Hello,

We rent out loading cells for lathes and milling machines, and we need a six-axis robot arm for machine tending, with a double gripper so that one visit unloads and reloads a chuck. We would take 1,500 a year. Renters' crews crash our arms and hose them with coolant, so any motor must be changeable on site with hand tools.

The arm carries 20 kg at the tool flange, hand included, and reaches 1,811 mm from the column's axis to the wrist's centre. Blanks weigh up to 5 kg, two at a time. The wrist must hold 44 N m about its roll and bend axes and 22 N m about the flange. We need 150 degrees a second on the three main axes and 300 on the wrist. The column turns through 300 degrees, the wrist bends 100 degrees each way with the hand on, and the flange makes a full turn. It should repeat within 0.1 mm.

The body must be sealed to IP54, and the wrist works in coolant spray. No hose or cable may hang loose where a machine door or chuck can catch it.

It bolts to our pedestal with eight M16 from below, at (±160, ±105) and (±105, ±160) mm from the column's axis. Our tools need a 70 mm pilot, eight M4 threads 8 deep on a 62 mm circle, and a 4 mm pin hole on the same circle. Our hoist allows 320 kg with mounting plate and hand. The cabinet supplies the motors at 200 V, and the cell has air at 6 bar.

We aim at 18,000 euros to make, without the cabinet. Our maker is a foundry and machine shop that hobs gears, but it can't grind tooth flanks.

Regards,
Cell engineering

## Design

## What the arm must hold

The worst still pose is full stretch. At 44 N m, a 20 kg load sits 44 / (20 × 9.81) = 0.224 m beyond the wrist's centre. I take 36, 31, 19 and 5 kg for lower arm, elbow, forearm and wrist, to be confirmed by weighing.

- J2, load: 20 × 9.81 × (0.790 + 0.872 + 0.224) = 370 N m.
- J2, links: 9.81 × (36×0.35 + 31×0.9 + 19×1.3 + 5×1.7) = 720 N m. Together 1,090.
- J3, by the same sum: about 390 N m.
- J1 carries no weight, but must swing about 180 kg m².

Reach comes from a 150 mm shoulder offset, a 790 mm lower arm, and a forearm 835 mm long and 250 mm above the elbow: 150 + 790 + √(250² + 835²) = 1,811.6 mm.

## Layout choices

| Choice | Taken | Rejected, and why |
|---|---|---|
| J2's weight load | reducer alone | A spring balancer: 1,090 N m already lies within a 1,225 N m reducer |
| J3's motor | on the elbow | A parallel link from the shoulder: more joints among the chips, and its dead points keep travel under 180 degrees, against 310 here |
| Hand's lines | through forearm and wrist | Outside: the loop that J5 and J6 need would hang by the chuck |
| Wrist support | one side beam | A fork with a like cheek on each side: 2 × 117 = 234 mm wide, against 117 + 64 = 181 |
| J4's drive | hobbed spur train | A fourth bought precision reducer: the cost aim favours work the shop can do |

The tool's bolt circle sets the passage. A 50 mm bore leaves 31 − 2 − 25 = 4 mm of metal inside the M4 threads.

## Six drives

| Axis | Ratio | Needed, N m | Rated / peak, N m | Rated torque set by |
|---|---|---|---|---|
| J1 | 114 | acceleration | 1,060 / 2,900 | motor, 12 × 114 × 0.78 |
| J2 | 134 | 1,090 | 1,225 / 3,060 | reducer |
| J3 | 148 | 390 | 412 / 1,030 | reducer |
| J4 | 66 | 44 | 71 / 200 | motor, 1.2 × 66 × 0.9 |
| J5 | 74 | 44 | 62 / 95 | motor, 1.2 × 74 × 0.7 |
| J6 | 50 | 22 | 30 / 45 | hypoid set |

J1's peak gives 2,900 / 180 = 16 rad/s², so it is at speed in about 0.2 s. Its motor stands 120 mm beside the axis, which leaves the reducer hollow for the cables. J2 is the slowest axis: 4,000 rpm × 6 / 134 = 179 degrees a second, and I rate it at 175.

The main reducers' own bearings carry the links. J4 runs in a crossed-roller bearing of 100 × 140 × 16. J5 hangs from one side in a full-complement bearing of 70 × 86 × 8, because it also takes both hypoid meshes' forces.

## Living without ground teeth

Hobbed teeth need play for hardening to move them. In J4 the last mesh has 0.14 mm, and no reducer follows to divide it. The output wheel is therefore split. One half is turned against the pinion's other flank and clamped through two ports after assembly.

Pinions and small wheels are case-hardened. The four large wheels are hobbed in tempered steel and hardened at the teeth alone, which moves them less. The hypoid and bevel sets are bought.

## Joints that reverse and get crashed

Friction carries the drive torque; dowels take what a crash adds. J2 has fifteen M10 at 36 kN, twelve at 58 mm radius and three at 32: 36 × 0.15 × (12×58 + 3×32) = 4,280 N m, against a 3,060 peak. J3's six give 36 × 0.15 × 6 × 40 = 1,300, against 1,030.

J5's gear has ten M5 at 12 kN: 10 × 12 × 0.15 × 29 = 522 N m, against a 95 peak.

J1's stop is a 25 mm pin, free to bend in a slot. At full speed the arm holds ½ × 180 × 3.4² = 1,040 J, which the pin should absorb by bending 27 mm; then it is replaced. The slot is laid out for only 28, and the sum leaves out the motor's push, so pin and slot must be worked out afresh and crash-tested before release. J2 and J3 have steel posts in rubber.

## Pieces, materials and processes

| Pieces | Material | Process and what it asks |
|---|---|---|
| Base, turret | cast iron | sand cast, milled; 3 mm stock, drafted walls |
| Lower arm, elbow casing, gear case, forearm, wrist beam, wrist housing | A356 | sand cast round cores, milled |
| Pinions, small wheels | 16MnCr5 | hobbed, case-hardened; room for the hob to run out |
| Four large wheels | 42CrMo4 | hobbed, teeth induction-hardened |
| Spindle, J5 hub, flange, cable tube | C45 | turned; seal tracks hardened and ground |
| Motor covers | ABS | injection moulded, 3.5 mm wall, 1.5 degree draft |
| Guards, brackets | S355MC, 2 to 4 mm | laser cut, bent to a radius of their thickness |
| Rear and gear plates, side cover, wrist caps, hand block | 6061-T6 | turned, milled or laser cut |

An iron lower arm would gain about 35 kg. At 0.35 m that is 120 N m more on J2, which uses up nearly all of the 135 N m that it has in hand. In aluminium, its waist is a hollow section about 146 × 91 mm with 11 mm walls. A plain box of that size sees 18 MPa at J2's peak; the bevels and core holes add to this, and fatigue at the holes and threads has still to be worked out against the cast alloy's strength.

Sand moulds suit 1,500 large cored castings a year. The same number pays for the covers' moulds.

Bought: reducers, motors with brakes and encoders, bearings, seals, hypoid and bevel sets, grippers, valves and sockets.

## Cables that twist

Below J1 the bundle has 920 mm to twist in: 170 / 0.92 = 185 degrees a metre, of the 251 that its stiffest cable bears. Through J4 it has 580 mm: 200 / 0.58 = 345, of 401. Sleeved loops cross J2 and J3.

The hand's four hoses and two switch leads lie in a 40 mm conduit, clamped at the wrist and sliding in the forearm. J5 draws out 160 to 230 mm; 250 mm is provided.

## Assembly and service

The J1 reducer is screwed to the turret, then to the base from within. J2's reducer, the lower arm, J3's reducer and the elbow follow. Wrist, forearm and J4 case are built on the bench and bolted on as one unit. The hand follows, with its dowel already pressed into the tool adapter on the bench, since the finished wrist has nothing behind it to press against. Then come the arm's harness, the covers and the connector panel.

Each motor is held by four screws. J1 to J3 are reached under the covers, and J4 from behind. J5 and J6 need the side cover and the wrist unit off: the J6 coupling is slackened and the J5 motor unplugged through the side window, the hand's lines are unplugged at the valves, then four M6 free the unit. The link must be propped first, since the brake leaves with the motor, and the axis is then zeroed again. Before release, the robot must get its own steel prop for J2 and J3, with seats for it on the castings. It must adjust to the pose in which a dead motor leaves the arm, and hold twice the 1,090 and 390 N m, since both rest on estimated masses.

## Check against the brief

| Target | Verdict |
|---|---|
| 20 kg at 1,811 mm | to be tested: on estimated link masses J2 has 11% in hand, but J3 only 5%; if the weighed links use that up, J3 needs a larger reducer or a lighter forearm |
| Two 5 kg blanks | met by weight: 17 kg with a 7 kg hand; grip at full speed to be tested |
| 44, 44 and 22 N m | the drives give 71, 62 and 30; the life of J5's one-sided bearing is to be tested |
| 150 and 300 degrees a second | met: 175 and 360 at the slowest |
| Column 300 degrees | met: 340 |
| Wrist 100 degrees each way | drive gives 140, of which the controller is to allow 110; hand clearance and lines to be tested |
| Flange full turn | drive gives 540 degrees; lines to be tested |
| Repeat within 0.1 mm | to be tested, approaching from one side; on reversal J1's play alone exceeds it |
| 320 kg | met: 284 |
| IP54, wrist in spray | to be tested |
| No loose lines | missed in part: loops hang free at J2, at J3 and behind the elbow, the conduit is open for about 230 mm beside the beam, and short hoses cross the hand. Before release, guards must keep doors and chucks off the loops and hoses and still leave the joints and lines room to swing; their weight eats into J3's 5%. No fixed guard fits round the conduit, which bows out where the hand swings, so keep-out zones, set in the controller for each cell, hold that stretch clear of doors and chucks |
| Pedestal, tool face, 200 V, 6 bar | met as drawn: eight M16 at (±160, ±105) and (±105, ±160); 70 mm pilot, eight M4 8 deep and a 4 mm pin hole on 62 mm; 200 V motors; grippers rated at 6 bar |
| Motors changed on site | missed at J2 and J3 until the prop and its seats are worked out; possible for the other four. Time, and the prop's reach over both joints' travel, to be tested |
| 18,000 euros | not costed; served by the hobbed J4 train, unground teeth and sand castings |

Weak spots that stay open:

- The hand can meet the beam from about 115 degrees of J5, so the controller must stop J5 at 110 each way; the model's range is still 140.
- The hand's lines bend too tightly with J5 and J6 at their ends. The travel that they do allow must be worked out; if it falls short of the brief, they need a wider path.
- J1's spur stage can lose 0.17 / 90 / 38 × 1,811 = 0.09 mm at full reach on reversal, and the reducer's input mesh 0.14 / 44 / 38 × 1,811 = 0.15 mm more. Chucks should be approached from one side, which the buyer has still to be asked to accept.
- Replacing J1's stop pin means lifting the turret. Whether renters can do without the arm for that long is also a question for the buyer.
- The base casting has a heavy place that no riser feeds. It needs a chill, a riser of its own or coring out.

The gravest: J2's and J3's stops have no stroke, and a crash at speed could crack a reducer and drop the arm. Before release, they need a stroke worked out from the arm's energy at full speed, which may cost some travel; after such a crash, the reducer is still inspected and the post replaced. The model doesn't yet have this stroke, the prop and its seats, or the guards for the loops and hoses.

design.py (build123d, millimetres) builds the pieces and their assembly, and ends with product, the parts list, where each made piece names the folder of its shop programs. Its other words: bodies: what moves as one, the first standing still; joins: how the copies of a body hold; joints: a tree, each at 0 in the pose drawn; couples: gears, screws, belts and cables; cables: drawn only; order: each copy with the way it comes from, and how far; show: about six seconds of the product at work; stands: false if it is held, hung or bolted down; mounted: what a wall, door or bench holds; yearly: how many are made in a year; spec: the ratings, loads, sizes and flows of such a product; drives: what moves each axis; tools: tool points with their payload; harnesses: wires and cables with their ends, holds and runs, cut to length; tolerances: datums, sizes and fits that matter, by piece. Part 1 of 6:

FILE: design.py
"""Six-axis machine tending arm with a hollow wrist and a double gripper: 20 kg payload, 1,811 mm reach.

Each link has its own frame, with x forward, y to the robot's left and z up when all axes stand at zero.
"""
from collections import defaultdict, namedtuple
from functools import cache
from math import acos, atan, atan2, cos, degrees, hypot, pi, radians, sin, sqrt, tan

from build123d import *


# ---------------------------------------------------------------- axes
SHOULDER_OUT, SHOULDER_UP = 150, 525
LOWER_ARM, ELBOW_UP, FOREARM, FLANGE_OUT = 790, 250, 835, 100
POSE = {"J1": -125, "J2": -35, "J3": 55, "J4": -62, "J5": 58, "J6": 0}
TRAVEL = {"J1": (-170, 170), "J2": (-100, 160), "J3": (-222, 88), "J4": (-200, 200), "J5": (-140, 140), "J6": (-270, 270)}
X, Y, Z = Vector(1, 0, 0), Vector(0, 1, 0), Vector(0, 0, 1)

# ---------------------------------------------------------------- shop sizes
DRAFT, STOCK, LEAD_IN, CENTRE_HOLE = 1.2, 3, 0.5, 2.5
SHEET, STRAP, BRACKET = 2, 3, 4  # each is bent to a radius of its own thickness
GASKET, CORD, GLAND, GLAND_W, RING_CONE = 1, 2, 1.5, 2.65, 20  # an O-ring is squeezed by a quarter and fills four fifths of its gland
TIGHT, SLIP = 0.01, 0.03  # on a bearing's journal or seat, and off a pilot
DOWEL_PLAY = 0.1  # a reducer's carrier or a wrist gear, which its spigot centres, is ordered with so much room round its dowels
CASTING_POSITION, PLATE_POSITION = 0.021, 0.018  # the zone in which the axis of a dowel hole in the forearm or the wrist lies
CLAMP_GAP = 0.15  # a crossed roller ring, which may be 0.12 under its width, stands so far out of its seat, and its cover bears on it
ZERO_PIN = 4  # an axis stands at zero when the two pins of the mastering gauge enter a hole on each side of its joint
PITCH = {3: 0.5, 4: 0.7, 5: 0.8, 6: 1, 8: 1.25, 10: 1.5, 12: 1.75, 16: 2}
TAP_DRILL = {3: 2.5, 4: 3.3, 5: 4.2, 6: 5, 8: 6.8, 10: 8.5, 12: 10.2, 16: 14}
CLEAR = {3: 3.4, 4: 4.5, 5: 5.5, 6: 6.6, 8: 9, 10: 11, 12: 13.5, 16: 18}
CAP_HEAD = {3: (5.5, 2.5), 4: (7, 3), 5: (8.5, 4), 6: (10, 5), 8: (13, 6), 10: (16, 8), 12: (18, 10), 16: (24, 14)}  # ISO 4762: head, key
BUTTON_HEAD = {4: (7.6, 2.2, 2.5), 5: (9.5, 2.75, 3), 6: (10.5, 3.3, 4)}  # ISO 7380: head, height, key

# ---------------------------------------------------------------- bought drives
# Two-stage cycloidal reducers. Heights run from the carrier's output face toward the motor.
Reducer = namedtuple("Reducer", "body flange flange_z plate disc height carrier pin_circle pins pin_d throw bore "
                                "cranks journal eccentric module sun planet face post_circle post_w post_arc")
J1_REDUCER = Reducer(body=240, flange=290, flange_z=(44, 60), plate=22, disc=12, height=66, carrier=200, pin_circle=220, pins=48, pin_d=6, throw=1.4, bore=65,
                     cranks=3, journal=22, eccentric=34, module=2, sun=44, planet=34, face=12, post_circle=156, post_w=26, post_arc=16)
J2_REDUCER = Reducer(body=186, flange=221, flange_z=(38, 60), plate=24, disc=12, height=68, carrier=150, pin_circle=170, pins=40, pin_d=6, throw=1.3, bore=30,
                     cranks=3, journal=22, eccentric=34, module=1.25, sun=18, planet=60, face=12, post_circle=116, post_w=22, post_arc=12)
J3_REDUCER = Reducer(body=130, flange=159, flange_z=(24, 42), plate=17, disc=9, height=53, carrier=104, pin_circle=118, pins=40, pin_d=4, throw=0.9, bore=20,
                     cranks=2, journal=14, eccentric=22, module=0.8, sun=18, planet=66, face=8, post_circle=80, post_w=18, post_arc=30)
# AC servo motors with brake and absolute encoder. Lengths run back from the flange.
Motor = namedtuple("Motor", "square spigot spigot_h bolt_circle screw flange shaft shaft_l key tip_screw stator brake encoder rotor")
LARGE_MOTOR = Motor(square=130, spigot=110, spigot_h=4, bolt_circle=145, screw=8, flange=14, shaft=24, shaft_l=50, key=8, tip_screw=6, stator=135, brake=40, encoder=35, rotor=70)
MIDDLE_MOTOR = Motor(square=90, spigot=80, spigot_h=4, bolt_circle=100, screw=6, flange=9, shaft=14, shaft_l=24, key=5, tip_screw=4, stator=104, brake=33, encoder=30, rotor=46)
SMALL_MOTOR = Motor(square=60, spigot=50, spigot_h=2.5, bolt_circle=70, screw=5, flange=7, shaft=9, shaft_l=18, key=3, tip_screw=3, stator=72, brake=26, encoder=22, rotor=28)
BEARINGS = {"6816": (80, 100, 10), "688": (8, 16, 5), "6001": (12, 28, 8), "6902": (15, 28, 7), "7202B": (15, 35, 11),
            "RB10016": (100, 140, 16), "RA7008": (70, 86, 8), "RA9008": (90, 106, 8)}
# The pinions of J4, J5 and J6 end in a journal, which runs in a bearing just beyond their teeth. Places count from the motor's flange.
TIP_D, TIP_SEAT_D, TIP_W = BEARINGS["688"]
TIP_END, TIP_RELIEF_D = 53, 13
SEALS = {"J1 oil seal": (65, 85, 10), "J4 front oil seal": (110, 130, 12), "J4 rear oil seal": (60, 72, 8), "Wrist oil seal": (75, 87, 6), "J6 rear oil seal": (55, 63, 5),
         "Pinion shaft oil seal": (14, 22, 5)}

# ---------------------------------------------------------------- gear stages: module, pinion teeth, wheel teeth
Stage = namedtuple("Stage", "module pinion wheel")
J1_STAGE, J4_FIRST, J4_SECOND, WRIST_STAGE = Stage(2, 30, 90), Stage(0.8, 17, 140), Stage(1.25, 17, 136), Stage(0.8, 17, 42)
J5_HYPOID, J6_HYPOID, J6_BEVEL = Stage(1.5, 2, 60), Stage(1.3, 3, 51), Stage(2.5, 30, 36)
# Each gear's teeth are cut thinner by the backlash, and by the share of their pitch diameter that hardening may move them. Pinions and small wheels are case-hardened;
# the four large wheels are hobbed in tempered steel and hardened by induction at the teeth alone. The flanks stay as hobbed, not ground
BACKLASH, CASE_WARP, INDUCTION_WARP = 0.04, 0.0007, 0.0003


def centres(stage):
    return stage.module * (stage.pinion + stage.wheel) / 2


# ---------------------------------------------------------------- base
MOUNT_W, MOUNT_T = 365, 25
FOOT_W, FOOT_T, FOOT_HOLES = 343, 25, 300
DRUM_R, DRUM_TOP_R, DRUM_H, BASE_WALL = 165, 157, 238, 12
PANEL_X, PANEL_W, PANEL_Z = -225, 180, (24, 204)
J1_FACE = 243
J1_STOP_AT, J1_STOP_D, J1_STOP_L, J1_STOP_HELD, J1_STOP_STROKE = Vector(135, 0, 112), 25, 152, 80, 28
STOP_D, J2_STOP_D, STOP_H, STOP_SPIGOT = 29, 48, 32, (18, 5)

# ---------------------------------------------------------------- turret
SKIRT_R, SKIRT_Z, DECK_Z = 165, 290, 385
J1_SEAT = J1_FACE + J1_REDUCER.flange_z[1]
J1_CASE_CIRCLE, J1_CASE_ANGLES, J1_SCREW_Z = 268, (43, *range(132, 304, 19)), 333
J1_UNDER_ANGLES = (323, 343, 3, 23, 70, 110)  # under the shoulder and the motor the screws go in from below
J1_DOWEL_ANGLES = (141.5, 293.5)
J1_MOTOR_AT = Vector(0, centres(J1_STAGE), DECK_Z)
SHOULDER = Vector(SHOULDER_OUT, 0, SHOULDER_UP)
BARREL_R = 114
J2_FACE, J2_MOTOR_Y, J2_CASE_CIRCLE = -136, 60, 204
J2_SEAT = J2_FACE + J2_REDUCER.flange_z[1]
COVER_WALL, COVER_DRAFT = 3.5, 1.5
SHOULDER_COVER_Y = (29, 245, 288)  # rim, start of the bevel, outer face
SHOULDER_COVER = [(-92, 374, 30), (205, 374, 50), (248, 470, 80), (248, 623, 48), (82, 623, 25), (46, 652, 30), (-52, 652, 30), (-92, 608, 40)]
SHOULDER_COVER_FACE = [(-42, 394, 22), (188, 394, 26), (214, 472, 60), (214, 586, 24), (84, 586.5, 25), (48, 588, 30), (-22, 588, 20), (-42, 566, 20)]

# ---------------------------------------------------------------- lower arm: z, half width, inner face, outer face, half width of the outer face
ARM_ROWS = [(20, 112, -113, -192, 84), (80, 108, -113, -204, 76), (140, 96, -115, -218, 63), (200, 84, -127, -229, 56), (260, 78, -137, -229, 55),
            (430, 73, -138, -229, 54), (600, 73, -138, -229, 54), (655, 74, -132, -227, 54), (720, 76, -113, -206, 54), (785, 77, -111, -184, 54)]
ARM_PARTING, ARM_WALL, ARM_OUTER = -156, 11, -229
ARM_HUB_R, ARM_LIP_Y, ARM_RECESS_Y, ARM_TOP_R, ARM_TOP_Y = 128, -108, -160, 82, -178
CORE_HOLES, CORE_HOLE_D, CORE_PLUG_D, CORE_PLUG_T = (259, 426, 593), 32, 36, 7
CORE_PLUGS = [Vector(0, -136.5, z) for z in CORE_HOLES]
J2_BUMPER_AT, J2_BOSS_AT = Vector(-29, -116, 195), Vector(29, -108, 191)
CHANNEL_Z, CHANNEL_TABS, CHANNEL_W, CHANNEL_H, CHANNEL_FLANGE = (168, 610), (82, 672), 48, 31, 25
CHANNEL_Y, CHANNEL_SCREWS = -231, [(x, z) for x in (-42, 42) for z in (204, 573)]

# ---------------------------------------------------------------- elbow
J3_FACE, J3_MOTOR_Y, J3_SCREW_Y, J3_CASE_CIRCLE = -112, 0, -32, 145
J3_SEAT = J3_FACE + J3_REDUCER.flange_z[1]
J3_BUMPER_AT, J3_LUG_Y = Vector(113, -84, 45), -103
SHELF_Z, SHELF_T, CASING_REAR, CASING_FRONT, CASING_FLOOR, CASING_FACE = 86, 22, -85, 205, -83, 4
CASE_FLAT, CASE_TOP, CASE_REAR, CASE_SHOULDER, CASE_NOSE, CASE_FLOOR = 108, 354, 107, 195, 230, 180
REAR_PLATE_X = 87
COUNTERSHAFT_Z = ELBOW_UP - centres(J4_SECOND)
J4_MOTOR_AT = Vector(REAR_PLATE_X, centres(J4_FIRST), COUNTERSHAFT_Z)
ELBOW_COVER_Y = (6, 180)
ELBOW_COVER = [(-80, -116, 34), (86, -116, 34), (86, 20, 40), (34, 121, 20), (-36, 121, 20), (-80, 68, 24)]
BOX_X, BOX_Y, BOX_Z = 89, (-30, 178), (-55, 90)

# ---------------------------------------------------------------- forearm and wrist beam
FORE_ROOT, FORE_END, FORE_HALF, FORE_WALL = 232, 644, 58, 6
FORE_ROWS = [(FORE_ROOT - STOCK, -64), (286, -66), (356, -113), (380, -117), (FORE_END + STOCK, -117)]  # x, bulge
HOOD_Y, HOOD_CREASE, HOOD_END = 58, 22, (604, 622)
SIDE_Y, PARTITION_Y, STEP_Y = -114, -36, -20
SIDE_COVER_X, WINDOW_X = (370, 640), (377, 622)
BEAM_ROOT, BEAM_SEAT, BEAM_IN, BEAM_OUT, BEAM_HUB_R = 660, 674, -66, -117, 57
SHAFT_Y, SHAFT_Z = -92.5, 19
MOTOR_Y = SHAFT_Y + centres(WRIST_STAGE)
J5_MOTOR_AT, J6_MOTOR_AT = Vector(FORE_END, MOTOR_Y, -SHAFT_Z), Vector(504, MOTOR_Y, SHAFT_Z)
SHAFT_SEAT, BEAM_CAP_Y = (700, 781), -112

# ---------------------------------------------------------------- wrist and hand
WRIST_DISC_R, WRIST_IN, WRIST_OUT, WRIST_HUB_Y = 56, -27, -57, -50
WRIST_RING_R, WRIST_REAR, WRIST_FRONT, WRIST_NOSE = 64, 21, 56, 88
PASSAGE, FLANGE_D, FLANGE_PILOT, FLANGE_CIRCLE = 50, 75, 70, 62
ADAPTER_T, GRIPPER_X, BLOCK_R, BLOCK_HALF = 14, 175, 48, 62
GRIPPER_R, GRIPPER_H, GRIPPER_CIRCLE, JAW_STROKE = 60, 62, 78, 10
FINGER_R, FINGER_W, FINGER_H, FINGER_SCREWS, PIN_R = (28, 88), 18, 24, (54, 68), 38


# ================================================================ sketches and features
def outline(corners):
    """A face through corners (x, y) or (x, y, radius)."""
    points = [Vector(c[0], c[1]) for c in corners]
    turns = []
    for k, corner in enumerate(corners):
        here, radius = points[k], corner[2] if len(corner) > 2 else 0
        if not radius:
            turns.append([here])
            continue
        back, on = (points[k - 1] - here).normalized(), (points[(k + 1) % len(points)] - here).normalized()
        half = acos(back.dot(on)) / 2
        crown = here + (back + on).normalized() * (radius / sin(half) - radius)
        turns.append([here + back * (radius / tan(half)), crown, here + on * (radius / tan(half))])
    edges = []
    for turn, following in zip(turns, turns[1:] + turns[:1]):
        if len(turn) == 3:
            edges.append(Edge.make_three_point_arc(*turn))
        edges.append(Edge.make_line(turn[-1], following[0]))
    return Face(Wire(edges))


def oblong(x0, x1, y0, y1, radius=0):
    return [(x0, y0, radius), (x1, y0, radius), (x1, y1, radius), (x0, y1, radius)]


def disc(d, x=0, y=0):
    return Pos(x, y) * Face(Wire.make_circle(d / 2))


def facing(way, at=(0, 0, 0)):
    """The plane through a point that looks along way; its own x is the link's x, or y where it looks along x."""
    return Plane(origin=at, x_dir=Y if abs(way.X) > 0.9 else X - way * way.X, z_dir=way)


def side(y):
    """The x-z plane at that y."""
    return Plane.XZ.offset(-y)


def across(x):
    """The y-z plane at that x."""
    return Plane.YZ.offset(x)


def level(z):
    return Plane.XY.offset(z)


def spaced(count, first=0):
    return [first + 360 / count * k for k in range(count)]


def polar(radius, angle):
    return radius * cos(radians(angle)), radius * sin(radians(angle))


def circle(way, centre, d, angles):
    """Points on a bolt circle."""
    return [facing(way, centre).from_local_coords(polar(d / 2, a)) for a in angles]


def shifted(spots, by):
    return [Vector(spot) + by for spot in spots]


def turned(profile, way=Z, at=(0, 0, 0), mode=Mode.ADD):
    """Revolves a profile of (radius, height) about an axis."""
    axis = facing(way, at)
    return revolve(axis.location * (Plane.XZ * outline(profile)), Axis(axis.origin, way), mode=mode)


def rod(d, way, at, length, mode=Mode.ADD):
    return add(Solid.make_cylinder(d / 2, length, facing(way, at)), mode=mode)


def prism(plane, corners, way, length, taper=0, edge=0, mode=Mode.ADD):
    """Extrudes an outline along way, with draft and with its far edge rounded."""
    face = plane * outline(corners)
    with BuildPart(mode=Mode.PRIVATE) as block:
        extrude(face if face.normal_at().dot(way) > 0 else -face, length, taper=taper)
        if edge:
            fillet(block.faces().sort_by(Axis((0, 0, 0), way))[-1].edges(), edge)
    return add(block.part, mode=mode)


def parted(plane, corners, way, ahead, behind, edge=0, taper=DRAFT, mode=Mode.ADD):
    """A cast block that has draft both ways from the parting plane."""
    prism(plane, corners, way, ahead, taper, edge, mode)
    prism(plane, corners, -way, behind, taper, edge, mode)


def drafted(low, high, half):
    """The outline of two end faces that lean in both ways from the parting."""
    lean = half * tan(radians(DRAFT))
    return [(low, 0), (low + lean, -half), (high - lean, -half), (high, 0), (high - lean, half), (low + lean, half)]


def boss(d, way, at, length, taper=5, edge=2):
    """A cast boss whose crown, d across, lies at the point given."""
    turned([(0, 0), (d / 2, 0, edge), (d / 2 + length * tan(radians(taper)), -length), (0, -length)], way, at)


def stepped(steps, bores=None, edge=LEAD_IN):
    """The profile of a turned piece from its steps and bores, each (diameter, from, to), with its edges chamfered, but for those of screw holes.
    A step or bore with two diameters is a cone, such as leads a seal's lip onto its track."""
    corners, inside = (list(dict.fromkeys((size / 2, z) for d, *ends in rows for size, z in zip(d if isinstance(d, tuple) else (d, d), ends)))
                       for rows in (steps, bores or [(0, steps[0][1], steps[-1][2])]))
    corners += inside[::-1]
    profile = []
    for k, corner in enumerate(corners):
        here = Vector(*corner)
        back, on = Vector(*corners[k - 1]) - here, Vector(*corners[(k + 1) % len(corners)]) - here
        if corner[0] > 3.4 and 2 * corner[0] != CLEAR[10] and on.cross(back).Z > 0 and abs(on.dot(back)) < 1e-6 and min(back.length, on.length) > 2.2 * edge:
            profile += [(round(p.X, 4), round(p.Y, 4)) for p in (here + back.normalized() * edge, here + on.normalized() * edge)]
        else:
            profile.append(corner)
    return profile


def eased(rows, count):
    """Rows at even steps on curves that pass through the given rows and never overshoot them."""
    rates = [[(v - u) / (b[0] - a[0]) for u, v in zip(a, b)] for a, b in zip(rows, rows[1:])]
    slopes = [rates[0], *([2 * p * q / (p + q) if p * q > 0 else 0 for p, q in zip(a, b)] for a, b in zip(rates, rates[1:])), rates[-1]]
    result = []
    for i in range(count):
        s = rows[0][0] + (rows[-1][0] - rows[0][0]) * i / (count - 1)
        k = max(n for n in range(len(rows) - 1) if rows[n][0] <= s)
        h = rows[k + 1][0] - rows[k][0]
        t = (s - rows[k][0]) / h
        result.append([(1 + 2 * t) * (1 - t) ** 2 * a + t * (1 - t) ** 2 * h * p + t * t * (3 - 2 * t) * b + t * t * (t - 1) * h * q
                       for a, b, p, q in zip(rows[k], rows[k + 1], slopes[k], slopes[k + 1])])
    return result


# A machined feature. way: out of the metal; spots: on the finished face; over: how much metal may stand above that face.
Cut = namedtuple("Cut", "kind way spots size depth over", defaults=(0, 0))
BLIND = ("tap", "bottom tap", "ream", "jig ream")


def tapped(way, spots, d, depth, through=False):
    return Cut("tap through" if through else "tap", way, shifted(spots, Vector()), d, depth)


def bottom_tapped(way, spots, d, depth):
    """In a thin wall that must stay closed, the tap goes nearer to the hole's floor."""
    return tapped(way, spots, d, depth)._replace(kind="bottom tap")


def drilled(way, spots, d, depth, over=0):
    return Cut("drill", way, shifted(spots, Vector()), d, depth, over)


def reamed(way, spots, d, depth, through=False):
    return Cut("ream through" if through else "ream", way, shifted(spots, Vector()), d, depth)


def jig_reamed(way, spots, d, depth):
    """On the drill press the reamer goes down to the drill's cone."""
    return reamed(way, spots, d, depth)._replace(kind="jig ream")


def bored(way, spots, d, depth):
    """A seat of H7, with a lead-in."""
    return Cut("bore", way, shifted(spots, Vector()), d, depth)


def sunk(way, spots, d, over):
    """A counterbore, spot face or clearance recess whose floor lies at the spots."""
    return Cut("sink", way, shifted(spots, Vector()), d, 0, over)


def faced(way, spot, size, over=2 * STOCK):
    """An open face: round, of one diameter or (inner, outer), or over an outline."""
    return Cut("face", way, [Vector(spot)], size, 0, over)


def pocket(way, spot, corners, over):
    """A milled pocket or step whose floor lies at the spot."""
    return Cut("pocket", way, [Vector(spot)], corners, 0, over)


def dowel_slot(way, spots, d, depth):
    """For the second of two dowels: it fits the pin across the line between them, and leaves it 1 mm each way along that line."""
    along = facing(way).to_local_coords(spots[1] - spots[0]).normalized()
    corners = [along * x + Z.cross(along) * y for x, y, _ in oblong(-d / 2 - 1, d / 2 + 1, -(d + SLIP) / 2, (d + SLIP) / 2)]
    return pocket(way, spots[1] - way * depth, [(corner.X, corner.Y, d / 2 - 0.8) for corner in corners], depth)


def gland(way, spot, bore):
    """A recess for an O-ring round a spigot of that size; the spot lies on the face that closes it."""
    return sunk(way, [Vector(spot) - way * GLAND], bore + 2 * GLAND_W, GLAND)._replace(kind="gland")


def ring_seat(way, spot, bore):
    """A recess round a hole, whose wall centres an O-ring of that bore."""
    return gland(way, spot, bore)._replace(kind="sink", size=bore + 2 * CORD)


def groove(way, spot, bore):
    """A groove in a face for an O-ring of that bore."""
    return gland(way, spot, bore)._replace(kind="groove")


def ring_lead_in(way, spot, bore):
    """A cone at a bore's mouth, which squeezes a spigot's O-ring as it enters."""
    return Cut("cone", way, [Vector(spot)], bore, CORD)


def stop_seat(name, way, at, d, over):
    """Spot face, pilot bore and thread for an end stop."""
    pilot, depth = STOP_SPIGOT[0], STOP_SPIGOT[1] + 0.5
    return {f"{name} seat": sunk(way, [at], d, over), f"{name} pilot": bored(way, [at], pilot, depth), f"{name} thread": tapped(way, [at - way * depth], 10, 20)}


def zero_hole(way, spot, depth=6):
    return {"zero hole": jig_reamed(way, [spot], ZERO_PIN, depth)}


def lead_in_d(cut):
    """The bore whose mouth a cut chamfers: a seat, or the one in a gland's floor."""
    return cut.size if cut.kind == "bore" else cut.size - 2 * GLAND_W if cut.kind == "gland" else 0


def pilot_depth(cut):
    """How deep the drill's full diameter goes ahead of a tap or reamer."""
    return cut.depth + {"tap": 2.5 * PITCH.get(cut.size, 0), "bottom tap": 1.6 * PITCH.get(cut.size, 0), "ream": 1}.get(cut.kind, 0)


def pilot_drill(cut):
    return TAP_DRILL[cut.size] if "tap" in cut.kind else round(cut.size - (0.2 if cut.size < 13 else 0.5), 1) if "ream" in cut.kind else cut.size


def machine(cuts):
    """Takes the machined features out of the piece that is being built."""
    for cut in cuts.values():
        if cut.kind in BLIND:
            core, floor = pilot_drill(cut) / 2, -pilot_depth(cut)
            profile = [(0, 0.5), (cut.size / 2, 0.5), (cut.size / 2, -cut.depth), (core, -cut.depth), (core, floor), (0, floor - core * tan(radians(31)))]
            tool = Solid.revolve(Plane.XZ * outline(list(dict.fromkeys(profile))), 360, Axis.Z)
        elif cut.kind == "cone":
            tool = Solid.make_cone(cut.size / 2, cut.size / 2 + cut.depth * tan(radians(RING_CONE)), cut.depth, level(-cut.depth))
        else:
            shape = outline(cut.size) if isinstance(cut.size, list) else disc(cut.size[1] if isinstance(cut.size, tuple) else cut.size)
            if cut.kind == "groove":
                shape = Face(shape.outer_wire(), [disc(cut.size - 2 * GLAND_W).outer_wire()])
            tool = Solid.extrude(Pos(0, 0, -cut.depth) * shape, Z * (cut.depth + cut.over))
            if d := lead_in_d(cut):
                tool += Solid.make_cone(d / 2, d / 2 + LEAD_IN, LEAD_IN, level(-LEAD_IN))
        add([facing(cut.way, spot).location * tool for spot in cut.spots], mode=Mode.SUBTRACT)


def flank(module, teeth, radius, backlash):
    """Half the angle that an involute tooth of 20 degrees covers at a radius."""
    base = module * teeth / 2 * cos(radians(20))
    roll = acos(min(base / radius, 1))
    return degrees((pi / 2 - backlash / module) / teeth + tan(radians(20)) - radians(20) - tan(roll) + roll)


def gear(module, teeth, backlash=BACKLASH):
    """The outline of a spur gear with a tooth on its x axis."""
    pitch = module * teeth / 2
    root, tip = pitch - 1.25 * module, pitch + module
    start = max(root, pitch * cos(radians(20)))
    radii, edges = (start, (2 * start + tip) / 3, tip), []
    for angle in spaced(teeth):
        rising, falling = ([polar(r, angle + way * flank(module, teeth, r, backlash)) for r in radii] for way in (-1, 1))
        half = flank(module, teeth, start, backlash)
        if start > root:
            edges += [Edge.make_line(polar(root, angle - half), rising[0]), Edge.make_line(falling[0], polar(root, angle + half))]
        edges += [Edge.make_three_point_arc(*rising), Edge.make_line(rising[2], falling[2]), Edge.make_three_point_arc(*falling[::-1]),
                  Edge.make_line(polar(root, angle + half), polar(root, angle + 360 / teeth - half))]
    return Face(Wire(edges))


Teeth = namedtuple("Teeth", "module count start end warp", defaults=[CASE_WARP])
Keyway = namedtuple("Keyway", "bore width start end hub", defaults=[0])  # hub: the diameter round a blind one
KEY_DEPTH = {3: (1.8, 1.4), 5: (3, 2.3), 8: (4, 3.3)}  # DIN 6885: in the shaft, in the hub
KEY_W, KEY_L = 5, 10


def tip_d(module, teeth):
    return module * (teeth + 2)


def thinning(teeth):
    return round(BACKLASH + teeth.warp * teeth.module * teeth.count, 2)


def hobbed(teeth):
    gaps = Face(Wire.make_circle(tip_d(teeth.module, teeth.count) / 2 + 1), [gear(teeth.module, teeth.count, thinning(teeth)).outer_wire()])
    extrude(level(teeth.start) * gaps, teeth.end - teeth.start, dir=Z, mode=Mode.SUBTRACT)


def keyway_relief(key):
    """A cross hole at a blind keyway's end, into which the slotting tool runs out."""
    return {"keyway relief": drilled(X, [(key.hub / 2, 0, key.end + 0.5)], key.width + 2, (key.hub - key.bore) / 2 + 1.5)} if key.hub else {}


def broached(key):
    machine(keyway_relief(key))
    prism(level(key.start), oblong(0, key.bore / 2 + KEY_DEPTH[key.width][1], -key.width / 2, key.width / 2), Z, key.end - key.start, mode=Mode.SUBTRACT)


def key_seat(key):
    """The pocket in a shaft along z for a square-ended key, which bears over its whole length."""
    half, depth = key.width / 2, KEY_DEPTH[key.width][0]
    return pocket(X, (key.bore / 2 - depth, 0, 0), oblong(-half, half, key.start - half, key.end + half, half - 0.1), 2 * depth)


def panel(plane, corners, holes=(), windows=(), t=SHEET):
    """A flat of sheet on a plane, with holes (d, x, y) and windows."""
    face = Face(outline(corners).outer_wire(), [disc(*hole).outer_wire() for hole in holes] + [outline(window).outer_wire() for window in windows])
    extrude(plane * face, t, dir=plane.z_dir)


def fold(plane, start, end, angle, t=SHEET):
    """Bends the sheet up (or down) along a flat's edge, which has the metal on its left. Gives the next flat's plane: x along the edge, y away from it."""
    a, b = plane.from_local_coords(start), plane.from_local_coords(end)
    hinge = Axis(a + plane.z_dir * (2 * t if angle > 0 else -t), (a - b) * angle)
    revolve(Face(Wire.make_polygon([a, b, b + plane.z_dir * t, a + plane.z_dir * t])), hinge, abs(angle))
    swing = Axis((0, 0, 0), hinge.direction)
    return Plane(hinge.position + (b - hinge.position).rotate(swing, abs(angle)), a - b, plane.z_dir.rotate(swing, abs(angle)))


def motor_holes(motor, way, at):
    return circle(way, at, motor.bolt_circle, spaced(4, 45))


def post_angles(reducer, offsets):
    return [post + offset for post in spaced(reducer.cranks, 180 / reducer.cranks) for offset in offsets]


def post_holes(reducer, way, at):
    return circle(way, at, reducer.post_circle, post_angles(reducer, (-reducer.post_arc, 0, reducer.post_arc)))


def j2_output_holes(way, at):
    return circle(way, at, J2_REDUCER.post_circle, post_angles(J2_REDUCER, (-31.5, -10.5, 10.5, 31.5))) + circle(way, at, 64, post_angles(J2_REDUCER, [0]))


def output_dowels(reducer, way, at):
    """One beside each crank. They take what a collision adds to the torque that the screws' friction holds"""
    return circle(way, at, 78, spaced(reducer.cranks, 32))


# ================================================================ base
FOOT_SPOTS = [Vector(x, y) * (FOOT_HOLES / 2) for x in (-1, 1) for y in (-1, 1)]
# Eight M16 come up through the top flange of the cell's pedestal, where a spanner reaches them with the robot in place
ANCHOR_SPOTS = [Vector(x * a, y * b) for x in (-1, 1) for y in (-1, 1) for a, b in ((160, 105), (105, 160))]
FOOT_DOWELS = [Vector(way * 128, way * 128) for way in (-1, 1)]
MOUNT_CUTS = {"threads": tapped(Z, shifted(FOOT_SPOTS + ANCHOR_SPOTS, Z * MOUNT_T), 16, MOUNT_T, through=True),
              "dowels": jig_reamed(Z, shifted(FOOT_DOWELS, Z * MOUNT_T), 12, 17)}
MOUNT_OUTLINE = oblong(-MOUNT_W / 2, MOUNT_W / 2, -MOUNT_W / 2, MOUNT_W / 2, 14)


def make_mounting_plate():
    with BuildPart() as plate:
        extrude(outline(MOUNT_OUTLINE), MOUNT_T)
        machine(MOUNT_CUTS)
    return plate.part


PANEL_SCREWS = [(y, z) for y in (-81, 81) for z in (PANEL_Z[0] + 10, sum(PANEL_Z) / 2, PANEL_Z[1] - 10)]
HANGER_X, HANGER_Y, HANGER_Z, ROOF_Z = -104, 18, 50, J1_FACE - 25
HANGER_SCREWS = [(HANGER_X + x, HANGER_Y + 20, ROOF_Z) for x in (-9, 9)]
EARTH_AT = Vector(HANGER_X, -44, ROOF_Z)
STOP_SLOT_AT, STOP_SCREW_AT = J1_STOP_AT + Z * J1_STOP_HELD, J1_STOP_AT - Z * 14
BASE_CUTS = {
    "underside": faced(-Z, (0, 0, 0), oblong(PANEL_X - 10, FOOT_W / 2 + 2, -FOOT_W / 2 - 2, FOOT_W / 2 + 2)),
    "foot holes": drilled(-Z, FOOT_SPOTS, CLEAR[16], FOOT_T),
    "foot dowels": reamed(-Z, FOOT_DOWELS, 12, 14),
    "dowel slot": dowel_slot(-Z, FOOT_DOWELS, 12, 14),
    "drain": pocket(-Z, (0, DRUM_R, 3), oblong(-5.5, 5.5, -20, 20, 5.2), 3),
    "reducer screw seats": sunk(-Z, post_holes(J1_REDUCER, Z, Z * ROOF_Z), 20, 3),
    "hanger seat": sunk(-Z, [(HANGER_X, HANGER_Y + 15, ROOF_Z)], 48, 7),
    "earth seat": sunk(-Z, [EARTH_AT], 36, 7),
    "hanger and earth threads": tapped(-Z, [*HANGER_SCREWS, EARTH_AT], 6, 13),
    "top": faced(Z, (0, 0, J1_FACE + 3), (90, 240)),
    "reducer seat": bored(Z, [(0, 0, J1_FACE + 3)], J1_REDUCER.carrier, 3),
    "inner groove": groove(Z, Z * J1_FACE, 130),
    "outer groove": groove(Z, Z * J1_FACE, 186),
    "reducer screw holes": drilled(Z, post_holes(J1_REDUCER, Z, Z * J1_FACE), CLEAR[12], J1_FACE - ROOF_Z),
    "stop slot": pocket(Z, STOP_SLOT_AT, oblong(-14, 14, -J1_STOP_STROKE - 14, J1_STOP_STROKE + 14, 13), DRUM_H + 1 - STOP_SLOT_AT.Z),
    "stop socket": sunk(Z, [J1_STOP_AT], J1_STOP_D + 0.5, J1_STOP_HELD),
    "panel face": faced(-X, (PANEL_X + GASKET, 0, 0), oblong(-104, 104, -226, 0), 8),
    "panel threads": tapped(-X, [(PANEL_X + GASKET, y, z) for y, z in PANEL_SCREWS], 5, 9),
}
# The zero hole opens into the stop's slot, and drains it.
BASE_JIG = {**zero_hole(X, (DRUM_TOP_R + 1.5, 0, STOP_SLOT_AT.Z + 3), 10), "stop screw hole": drilled(-Z, [STOP_SCREW_AT], CLEAR[8], 14)}


@cache
def base_skin():
    with BuildPart() as skin:
        prism(level(-STOCK), oblong(-FOOT_W / 2, FOOT_W / 2, -FOOT_W / 2, FOOT_W / 2, 20), Z, FOOT_T + STOCK, DRAFT, 3)
        turned([(0, 0), (DRUM_R, 0), (DRUM_TOP_R, DRUM_H, 14), (0, DRUM_H)])
        boss(224, Z, (0, 0, J1_FACE + 3 + STOCK), 14)
        prism(level(-STOCK), oblong(PANEL_X - 5, -60, -102, 102, 8), Z, 225, DRAFT, 6)
    return skin.part


@cache
def base_room():
    """Open below and toward the connector panel"""
    with BuildPart() as room:
        turned([(0, -10), (DRUM_R - BASE_WALL, -10), (DRUM_TOP_R - BASE_WALL, J1_FACE - 27, 25), (50, J1_FACE - 27), (49, J1_FACE + 12), (0, J1_FACE + 12)])
        prism(across(PANEL_X + 17), oblong(-87, 87, 14, 208, 10), X, 115)
        prism(across(PANEL_X - 12), oblong(-71, 71, PANEL_Z[0] + 12, PANEL_Z[1] - 12, 10), X, 35)
        stop_boss = [level(z) * outline(oblong(J1_STOP_AT.X - back, DRUM_R + 20, -half, half, 18)) for z, back, half in ((STOP_SCREW_AT.Z, 23, 24), (ROOF_Z + 2, 28, 58))]
        loft(stop_boss, ruled=True, mode=Mode.SUBTRACT)
    return room.part


def make_base():
    with BuildPart() as base:
        add(base_skin())
        add(base_room(), mode=Mode.SUBTRACT)
        machine(BASE_CUTS | BASE_JIG)
    return base.part


# ================================================================ turret
COVER_SCREW_Y = 46
COVER_SEAT = 98 - COVER_WALL - 0.7
EYE_BOSSES = [(SHOULDER_OUT, -50, 644), (SHOULDER_OUT + 50, -50, 636)]
GUARD_SCREWS = [(-62, y, DECK_Z) for y in (-6, 16)]
SCREEN_SCREWS = [(x, 43, DECK_Z) for x in (-62, -46)]
LOOP_SCREWS = [(-98, -42, 362), (-84, -62, 362)]
J1_OUTLET = Vector(-60, -71, 364)
LUG_HALF, DOG_HALF, DOG_T, DOG_Z = 43, 36, 18, (248, SKIRT_Z + 5)
TONGUE_HALF, TONGUE_H, TONGUE_REAR = 13, 18, -181
DOG_SCREWS = [Vector(-170, y, DOG_Z[1]) for y in (-24, 24)]
WEB_SCREWS = [(x, -73, 383) for x in (4, 24)]
WEB_BOSS, PLATFORM_Y = Vector(18, -78, 468), 188
PLATFORM_SCREWS = [(x, PLATFORM_Y, 330) for x in (-55, 55)]
DECK_BORE = 76
J1_DOWELS = circle(Z, (0, 0, J1_SEAT), J1_CASE_CIRCLE, J1_DOWEL_ANGLES)
TURRET_CUTS = {
    "flange recess": sunk(-Z, [(0, 0, J1_SEAT)], J1_REDUCER.flange + 4, J1_SEAT - SKIRT_Z + 4),
    "J1 reducer seat": bored(-Z, [(0, 0, J1_SEAT)], J1_REDUCER.body + 0.3, 8),  # clear of the case, which the dowels locate
    "J1 reducer gland": gland(-Z, Z * J1_SEAT, J1_REDUCER.body),
    "centre bearing seat": bored(-Z, [(0, 0, 356)], BEARINGS["6816"][1], 11),
    "bearing relief": sunk(-Z, [(0, 0, 369)], 93, 2),
    "dowel holes": reamed(-Z, J1_DOWELS, 8, 40, through=True),
    "dowel slot": dowel_slot(-Z, J1_DOWELS, 8, 11),
    "case threads": tapped(-Z, circle(Z, Z * J1_SEAT, J1_CASE_CIRCLE, J1_UNDER_ANGLES), 10, 16),
    "dog slot": pocket(-Z, (0, 0, DOG_Z[1]), oblong(-204, -130, -DOG_HALF - SLIP, DOG_HALF + SLIP, 10), 6),
    "tongue slot": pocket(-Z, Z * (DOG_Z[1] + TONGUE_H), oblong(TONGUE_REAR - 5.5, -141, -TONGUE_HALF - SLIP, TONGUE_HALF + SLIP, 5.2), TONGUE_H),
    "dog threads": tapped(-Z, DOG_SCREWS, 12, 26),
    "grommet seat": sunk(-Z, [(0, 0, 400)], DECK_BORE, 20),
    "deck": pocket(Z, (0, 0, DECK_Z), [(-130, -51, 25), (27, -51, 25), (27, 30), (110, 113, 25), (110, 245, 25), (-130, 245, 25)], 6.5),
    "seal seat": bored(-Z, [(0, 0, 369)], SEALS["J1 oil seal"][1], 11),
    "J1 motor seat": bored(Z, [J1_MOTOR_AT], LARGE_MOTOR.spigot, 6),
    "J1 motor gland": gland(Z, J1_MOTOR_AT, LARGE_MOTOR.spigot),
    "J1 motor threads": tapped(Z, motor_holes(LARGE_MOTOR, Z, J1_MOTOR_AT), 8, 18),
    "case screw seats": sunk(Z, circle(Z, (0, 0, J1_SCREW_Z), J1_CASE_CIRCLE, J1_CASE_ANGLES), 20, 22),
    "case screw holes": drilled(-Z, circle(Z, (0, 0, J1_SEAT), J1_CASE_CIRCLE, J1_CASE_ANGLES), CLEAR[10], J1_SCREW_Z - J1_SEAT),
    "guard threads": tapped(Z, GUARD_SCREWS + SCREEN_SCREWS, 6, 12),
    "loop bracket pad": pocket(Z, (0, 0, 362), oblong(-120, -73, -120, -22, 10), 8),
    "loop bracket threads": tapped(Z, LOOP_SCREWS, 6, 12),
    "lug threads": tapped(Z, [(-172, y, 353) for y in (-26, 0, 26)], 8, 14),
    "eyebolt seats": sunk(Z, EYE_BOSSES, 26, 5),
    "eyebolt threads": tapped(Z, EYE_BOSSES, 10, 20),  # DIN 580 M10: a collar of 25 on a shank 17 long
    "J2 reducer face": faced(-Y, SHOULDER + Y * J2_SEAT, (170, 2 * BARREL_R + 4)),
    "J2 reducer seat": bored(-Y, [SHOULDER + Y * J2_SEAT], J2_REDUCER.body, 10),
    "J2 reducer gland": gland(-Y, SHOULDER + Y * J2_SEAT, J2_REDUCER.body),
    "J2 reducer threads": tapped(-Y, circle(Y, SHOULDER + Y * J2_SEAT, J2_CASE_CIRCLE, spaced(12, 15)), 8, 20),
    "J2 motor face": faced(Y, SHOULDER + Y * J2_MOTOR_Y, (100, 168)),
    "J2 motor seat": bored(Y, [SHOULDER + Y * J2_MOTOR_Y], LARGE_MOTOR.spigot, 6),
    "J2 motor gland": gland(Y, SHOULDER + Y * J2_MOTOR_Y, LARGE_MOTOR.spigot),
    "J2 motor threads": tapped(Y, motor_holes(LARGE_MOTOR, Y, SHOULDER + Y * J2_MOTOR_Y), 8, 18),
    "top cover thread": tapped(Z, [SHOULDER + (0, COVER_SCREW_Y, COVER_SEAT)], 5, 10),
    "front cover thread": tapped(X, [SHOULDER + (COVER_SEAT, COVER_SCREW_Y, 0)], 5, 10),
    "web screw seats": sunk(-Y, WEB_SCREWS, 14, 2),
    "J1 grease seat": sunk(-Y, [(0, 8 - SKIRT_R, 318)], 18, 10),
    "J1 grease port": tapped(-Y, [(0, 8 - SKIRT_R, 318)], 10, 12),
    "J1 grease way": drilled(-Y, [(0, 8 - SKIRT_R, 318)], 6, 44),
    "J1 outlet seat": sunk(Z, [J1_OUTLET], 18, 6),
    "J1 grease outlet": tapped(Z, [J1_OUTLET], 10, 9, through=True),
    "gate stub": faced(-X, (-190, 0, 0), oblong(-LUG_HALF - 2, LUG_HALF + 2, -358, -284)),
    "J2 grease seat": sunk(X, [SHOULDER + (104, -22, 0)], 18, 12),
    "J2 grease port": tapped(X, [SHOULDER + (104, -22, 0)], 10, 20, through=True),
}
TURRET_JIG = {**zero_hole(X, (SKIRT_R, 0, 299)), "web threads": tapped(-Y, WEB_SCREWS, 6, 13.5), "boss thread": tapped(-Y, [WEB_BOSS], 8, 10),
              "platform threads": tapped(Y, [*PLATFORM_SCREWS, (0, PLATFORM_Y, 338)], 8, 17.5)}


@cache
def turret_skin():
    with BuildPart() as skin:
        turned([(0, SKIRT_Z), (SKIRT_R, SKIRT_Z, 3), (SKIRT_R - 2, 337, 9), (121, 343, 6), (112, 364, 10), (0, 378)])
        turned([(0, J2_SEAT - STOCK), (BARREL_R - 2, J2_SEAT - STOCK), (BARREL_R, 0), (92, 26, 20), (90, J2_MOTOR_Y - 10, 3), (81, J2_MOTOR_Y - 9),
                (80, J2_MOTOR_Y), (77, J2_MOTOR_Y + STOCK), (0, J2_MOTOR_Y + STOCK)], Y, SHOULDER)
        neck = [(30, 312, 6), (196, 312, 14), (200, 380, 60), (240, 470, 10), (60, 560, 10), (44, 450, 60)]
        parted(side(0), neck, Y, 27, 72, edge=5)
        parted(side(0), oblong(-72, 72, 304, DECK_Z + 6, 10), Y, PLATFORM_Y, 60, edge=5)
        prism(side(-60), [(-36, 335, 8), (120, 335, 8), (120, 500, 8), (40, 500, 8), (-44, 452, 18)], -Y, 14, 3, 5)
        boss(18, -Y, WEB_BOSS, 8, taper=15)
        for stop in (oblong(-40, -8, 402, 436, 6), oblong(168, 216, 316, 366, 8)):
            prism(side(-58), stop, -Y, 44, 3, 3)
        parted(side(0), oblong(-193, -148, SKIRT_Z + 0.2, 353.4, 5), Y, LUG_HALF, LUG_HALF, edge=3)
        for x, y, z in EYE_BOSSES:
            prism(side(0), oblong(x - 14, x + 14, z - 40, z + 3, 4), -Y, 66, DRAFT, 2)
        for seat in (oblong(-12, 12, 70, COVER_SEAT + 1, 3), oblong(70, COVER_SEAT + 1, -12, 12, 3)):
            prism(side(0).shift_origin(SHOULDER), seat, Y, 57, DRAFT)
    return skin.part


@cache
def turret_rooms():
    """The grease rooms of J1 and J2"""
    with BuildPart() as first:
        turned([(0, 280), (144, 280), (144, J1_SEAT - STOCK), (117, J1_SEAT - STOCK), (117, 328, 4), (97, 332, 4), (96, 356, 4), (35, 356), (35, 400), (0, 400)])
        turned([(0, 322), (38, 322, 5), (40, 362, 3), (52, 370, 3), (52, 400), (0, 400)], Z, (0, J1_MOTOR_AT.Y, 0))
        prism(side(-50), [(62, 337, 8), (180, 337, 12), (184, 390, 30), (192, 424, 10), (120, 424, 30), (62, 462, 10)], Y, 60, edge=6)
    with BuildPart() as second:
        turned([(0, J2_SEAT - 10), (90, J2_SEAT - 10), (90, -12, 20), (62, 28, 10), (52, 30), (52, J2_MOTOR_Y + 10), (0, J2_MOTOR_Y + 10)], Y, SHOULDER)
    return first.part, second.part


def make_turret():
    with BuildPart() as turret:
        add(turret_skin())
        add(turret_rooms(), mode=Mode.SUBTRACT)
        machine(TURRET_CUTS | TURRET_JIG)
    return turret.part


# ================================================================ lower arm
ARM_PLUGS = [(0, ARM_TOP_Y + 3, LOWER_ARM), (0, ARM_TOP_Y + 3, LOWER_ARM - 29)]

# The carriers' screws are tightened to 36 kN each: J2's on hardened washers, J3's in 22 mm of thread.
ARM_CUTS = {
    "tooling holes": drilled(-Y, [(0, ARM_OUTER - 1, z) for z in CORE_HOLES], CLEAR[6], ARM_WALL + 3),
    "hub lip": faced(Y, (0, ARM_LIP_Y, 0), (180, 2 * ARM_HUB_R + 2)),
    "reducer recess": sunk(Y, [(0, J2_FACE + 3, 0)], J2_REDUCER.body + 8, ARM_LIP_Y - J2_FACE - 3),
    "J2 carrier seat": bored(Y, [(0, J2_FACE + 3, 0)], J2_REDUCER.carrier, 3),
    "J2 ring seat": ring_seat(Y, Y * J2_FACE, 36),
    "J2 dowels": reamed(Y, output_dowels(J2_REDUCER, Y, Y * J2_FACE), 12, 15),
    "elbow hub face": faced(Y, (0, J3_FACE + 4, LOWER_ARM), (0, 2 * ARM_TOP_R + 2)),
    "J3 carrier seat": bored(Y, [(0, J3_FACE + 4, LOWER_ARM)], J3_REDUCER.carrier, 4),
    "J3 carrier groove": groove(Y, (0, J3_FACE, LOWER_ARM), 95),
    "J3 grease recess": sunk(Y, [(0, J3_FACE - 2, LOWER_ARM)], 60, 2),
    "J3 carrier threads": tapped(Y, post_holes(J3_REDUCER, Y, (0, J3_FACE, LOWER_ARM)), 10, 24),
    "J3 dowels": reamed(Y, output_dowels(J3_REDUCER, Y, (0, J3_FACE, LOWER_ARM)), 12, 19),
    "core plug seats": bored(Y, shifted(CORE_PLUGS, Y * 3), CORE_PLUG_D, CORE_PLUG_T + 3),
    **stop_seat("stop", Y, J2_BUMPER_AT, J2_STOP_D + 2, 5),
    "gate stub": pocket(Y, (0, -172, 0), oblong(-34, 34, ARM_HUB_R - 1.5, ARM_HUB_R + 20, 10), 66),
    "spare stop hole": reamed(Y, [J2_BOSS_AT], 18, 16),
    "screw floor": sunk(-Y, [(0, ARM_RECESS_Y, 0)], 144, 5),
    "J2 carrier holes": drilled(Y, j2_output_holes(Y, (0, J2_FACE, 0)), CLEAR[10], J2_FACE - ARM_RECESS_Y),
    "grease port and jacking thread": tapped(-Y, [(x, ARM_RECESS_Y, 0) for x in (0, J2_REDUCER.post_circle / 2)], 10, J2_FACE - ARM_RECESS_Y, through=True),
    "plug seats": sunk(-Y, ARM_PLUGS, 18, 5),
    "J3 grease ports": tapped(-Y, ARM_PLUGS, 10, 12),
    "J3 grease ways": drilled(-Y, ARM_PLUGS, 8.5, J3_FACE - ARM_TOP_Y - 3),
    "cover pads": sunk(-Y, [(x, CHANNEL_Y, z) for x, z in CHANNEL_SCREWS], 25, 4),
    "cover threads": tapped(-Y, [(x, CHANNEL_Y, z) for x, z in CHANNEL_SCREWS], 8, 16, through=True),
}
ARM_ZERO = {"J2 zero hole": jig_reamed(X, [(ARM_HUB_R, -122, 0)], ZERO_PIN, 7), "J3 zero hole": jig_reamed(-X, [(-ARM_TOP_R, -122, LOWER_ARM)], ZERO_PIN, 7)}


def j3_lug():
    """A sector under the elbow, whose flanks meet the casing's stop just past each end of J3's travel"""
    radius, angle = hypot(J3_BUMPER_AT.X, J3_BUMPER_AT.Z), degrees(atan2(J3_BUMPER_AT.Z, J3_BUMPER_AT.X))
    clear = degrees(STOP_D / 2 / radius) + 1
    rear, front = angle - TRAVEL["J3"][0] + clear, angle - TRAVEL["J3"][1] - clear
    return [(x, LOWER_ARM + z, 5) for x, z in (polar(radius + off, a) for off, a in ((-15, rear), (13, rear), (13, front), (-15, front)))]


def arm_section(z, half, inner, outer, flat, wall=0):
    """Eight sides with rounded edges: a flat inner face, drafted flanks and two wide bevels toward the outer face."""
    half, flat, inner, outer = half - wall, flat - wall / 2, inner - wall, outer + wall
    shoulder = outer + 0.42 * (ARM_PARTING - outer)
    right = [(flat, outer, 12), (half - 2, shoulder, 14), (half, ARM_PARTING - wall), (half - 0.04 * (inner - ARM_PARTING + wall), inner, 13 - wall / 2)]
    return level(z) * outline(right + [(-x, *rest) for x, *rest in right[::-1]])


@cache
def arm_skin():
    with BuildPart() as skin:
        loft([arm_section(*row) for row in eased(ARM_ROWS, 24)])
        turned([(0, -194), (100, -194, 8), (ARM_HUB_R - 1, -168, 12), (ARM_HUB_R, ARM_PARTING), (ARM_HUB_R - 1.5, ARM_LIP_Y + STOCK), (0, ARM_LIP_Y + STOCK)], Y)
        turned([(0, -182), (62, -182, 8), (ARM_TOP_R - 1, -165, 10), (ARM_TOP_R, ARM_PARTING), (ARM_TOP_R - 1.5, J3_FACE + 4 + STOCK), (0, J3_FACE + 4 + STOCK)], Y, Z * LOWER_ARM)
        turned([(0, ARM_RECESS_Y - STOCK), (80, ARM_RECESS_Y - STOCK, 6), (88, -230), (0, -230)], Y, mode=Mode.SUBTRACT)
        loft([side(y) * outline(oblong(-half, half, 20, half + 26, 16)) for y, half in ((ARM_RECESS_Y - STOCK - 1, 56), (-230, 64))], ruled=True, mode=Mode.SUBTRACT)
        turned([(0, J2_FACE + 3 + STOCK), (93, J2_FACE + 3 + STOCK, 3), (94.5, -100), (0, -100)], Y, mode=Mode.SUBTRACT)
        scoop = [side(y) * outline(oblong(-half, half, z, 900, half - 6)) for y, half, z in ((ARM_TOP_Y, 36, 716), (-232, 50, 672))]
        loft(scoop, ruled=True, mode=Mode.SUBTRACT)
        for x in (-1, 1):
            prism(side(ARM_PARTING), oblong(x * 109 - 15, x * 109 + 15, -40, -14, 3), -Y, 32, 3, 2)
        prism(side(ARM_PARTING), oblong(-16, 16, LOWER_ARM + 58, LOWER_ARM + ARM_TOP_R - 3, 4), -Y, 26, 3, 2)
        boss(44, Y, J2_BUMPER_AT + Y * STOCK, 26, taper=12)
        boss(30, Y, J2_BOSS_AT, 30, taper=14, edge=4)
        prism(side(J3_LUG_Y - 33), j3_lug(), Y, 33, 3, 1.5)
        for x, z in CHANNEL_SCREWS:
            boss(20, -Y, (x, CHANNEL_Y - 2, z), 10)
    return skin.part


@cache
def arm_room():
    with BuildPart() as room:
        loft([arm_section(*row, wall=ARM_WALL) for row in eased(ARM_ROWS, 24)[3:-3]])
        for at in (J2_BUMPER_AT, J2_BOSS_AT):
            turned([(0, -156), (14, -156, 4), (20, -110), (0, -110)], Y, (at.X, 0, at.Z), Mode.SUBTRACT)
        prism(side(-240), oblong(-70, 70, 664, 720, 5), Y, 70, mode=Mode.SUBTRACT)
        prism(side(-166), [(-50, 660, 4), (50, 660, 4), (59, LOWER_ARM + 64, 54), (-59, LOWER_ARM + 64, 54)], Y, 21, edge=4)
        prism(side(-170), oblong(-13, 13, LOWER_ARM - 42, LOWER_ARM + 13, 12), Y, 40, mode=Mode.SUBTRACT)
        for z in CORE_HOLES:
            rod(CORE_HOLE_D, Y, (0, -165, z), 35)
    return room.part


def make_lower_arm():
    with BuildPart() as arm:
        add(arm_skin())
        add(arm_room(), mode=Mode.SUBTRACT)
        machine(ARM_CUTS | ARM_ZERO)
    return arm.part


# ================================================================ elbow
# The casing and the J4 gear case are two castings, dowelled and bolted, so that three axes reach the rear face
SHELF_SCREWS = [(x, y, SHELF_Z) for x, y in ((146, -40), (190, -40), (126, 84), (186, 84))]
SHELF_DOWELS = [Vector(156, y, SHELF_Z) for y in (-80, 84)]
ELBOW_COVER_SCREWS = [(-80 + COVER_WALL + 0.7, 17, z) for z in (-56, 56)]
BOX_SCREWS = [(CASING_FRONT, y, 75) for y in (-18, 90)]
CLAMP_SCREWS = [(194, -98, z) for z in (52, 70)]
CHEEK_BOSSES = [(24, -84, 106), (68, -96, 110)]
ELBOW_TOP_SCREW, J3_OUTLET = Vector(-10, 17, 121 - COVER_WALL - 0.7), Vector(0, -50, CASING_FLOOR)
ELBOW_SCREEN_SCREWS = [(x, -12, CASING_FLOOR) for x in (-54, -38, 0)]
CASING_CUTS = {
    "reducer face": sunk(-Y, [(0, J3_SEAT, 0)], 176, 32),
    "reducer seat": bored(-Y, [(0, J3_SEAT, 0)], J3_REDUCER.body, 12),
    "reducer gland": gland(-Y, Y * J3_SEAT, J3_REDUCER.body),
    "planet room": sunk(-Y, [(0, J3_SEAT + 25, 0)], J3_REDUCER.body - 4, 13),
    "motor seat": bored(-Y, [(0, J3_SEAT + 25, 0)], MIDDLE_MOTOR.spigot, J3_MOTOR_Y + STOCK - J3_SEAT - 25),
    **stop_seat("stop", -Y, J3_BUMPER_AT, STOP_D + 3, 18),
    "clamp pad": pocket(-Y, (0, -98, 0), oblong(180, 220, 38, 100, 10), 5),
    "clamp threads": tapped(-Y, CLAMP_SCREWS, 6, 12),
    "equipment threads": tapped(-Y, CHEEK_BOSSES, 6, 12),
    "motor face": faced(Y, (0, J3_MOTOR_Y, 0), (70, 126)),
    "motor gland": gland(Y, Y * J3_MOTOR_Y, MIDDLE_MOTOR.spigot),
    "motor threads": tapped(Y, motor_holes(MIDDLE_MOTOR, Y, (0, J3_MOTOR_Y, 0)), 6, 13),
    "case screw seats": sunk(Y, circle(Y, (0, J3_SCREW_Y, 0), J3_CASE_CIRCLE, spaced(12, 15)), 12, 62),
    "case screw holes": drilled(-Y, circle(Y, (0, J3_SEAT, 0), J3_CASE_CIRCLE, spaced(12, 15)), CLEAR[6], J3_SCREW_Y - J3_SEAT),
    "shelf": pocket(Z, (0, 0, SHELF_Z), [(CASE_REAR - 1, -115, 10), (220, -115, 10), (220, 125, 10), (REAR_PLATE_X - 6, 125, 10), (REAR_PLATE_X - 6, -72, 10), (CASE_REAR - 1, -72)], 52),
    "shelf dowels": reamed(Z, SHELF_DOWELS, 8, 10),
    "shelf holes": drilled(Z, SHELF_SCREWS, CLEAR[10], SHELF_T),
    "shelf screw seats": sunk(-Z, shifted(SHELF_SCREWS, Z * -18), 20, 8),
    "front": faced(X, (CASING_FRONT, 0, 0), oblong(-104, 112, 20, 94)),
    "box threads": tapped(X, BOX_SCREWS, 5, 10),
    "cover threads": tapped(-X, ELBOW_COVER_SCREWS, 5, 9.5),
    "top cover thread": tapped(Z, [ELBOW_TOP_SCREW], 5, 9.5),
    "underside": faced(-Z, Z * CASING_FLOOR, oblong(CASING_REAR - 2, 50, -8, 76)),
    "screen threads": tapped(-Z, ELBOW_SCREEN_SCREWS, 5, 9.5),
    "grease outlet": tapped(-Z, [J3_OUTLET], 10, 9),
    "outlet way": drilled(-Z, [J3_OUTLET], 6, 22),
}
CASING_ZERO = zero_hole(-X, (CASING_REAR, -50, 0))
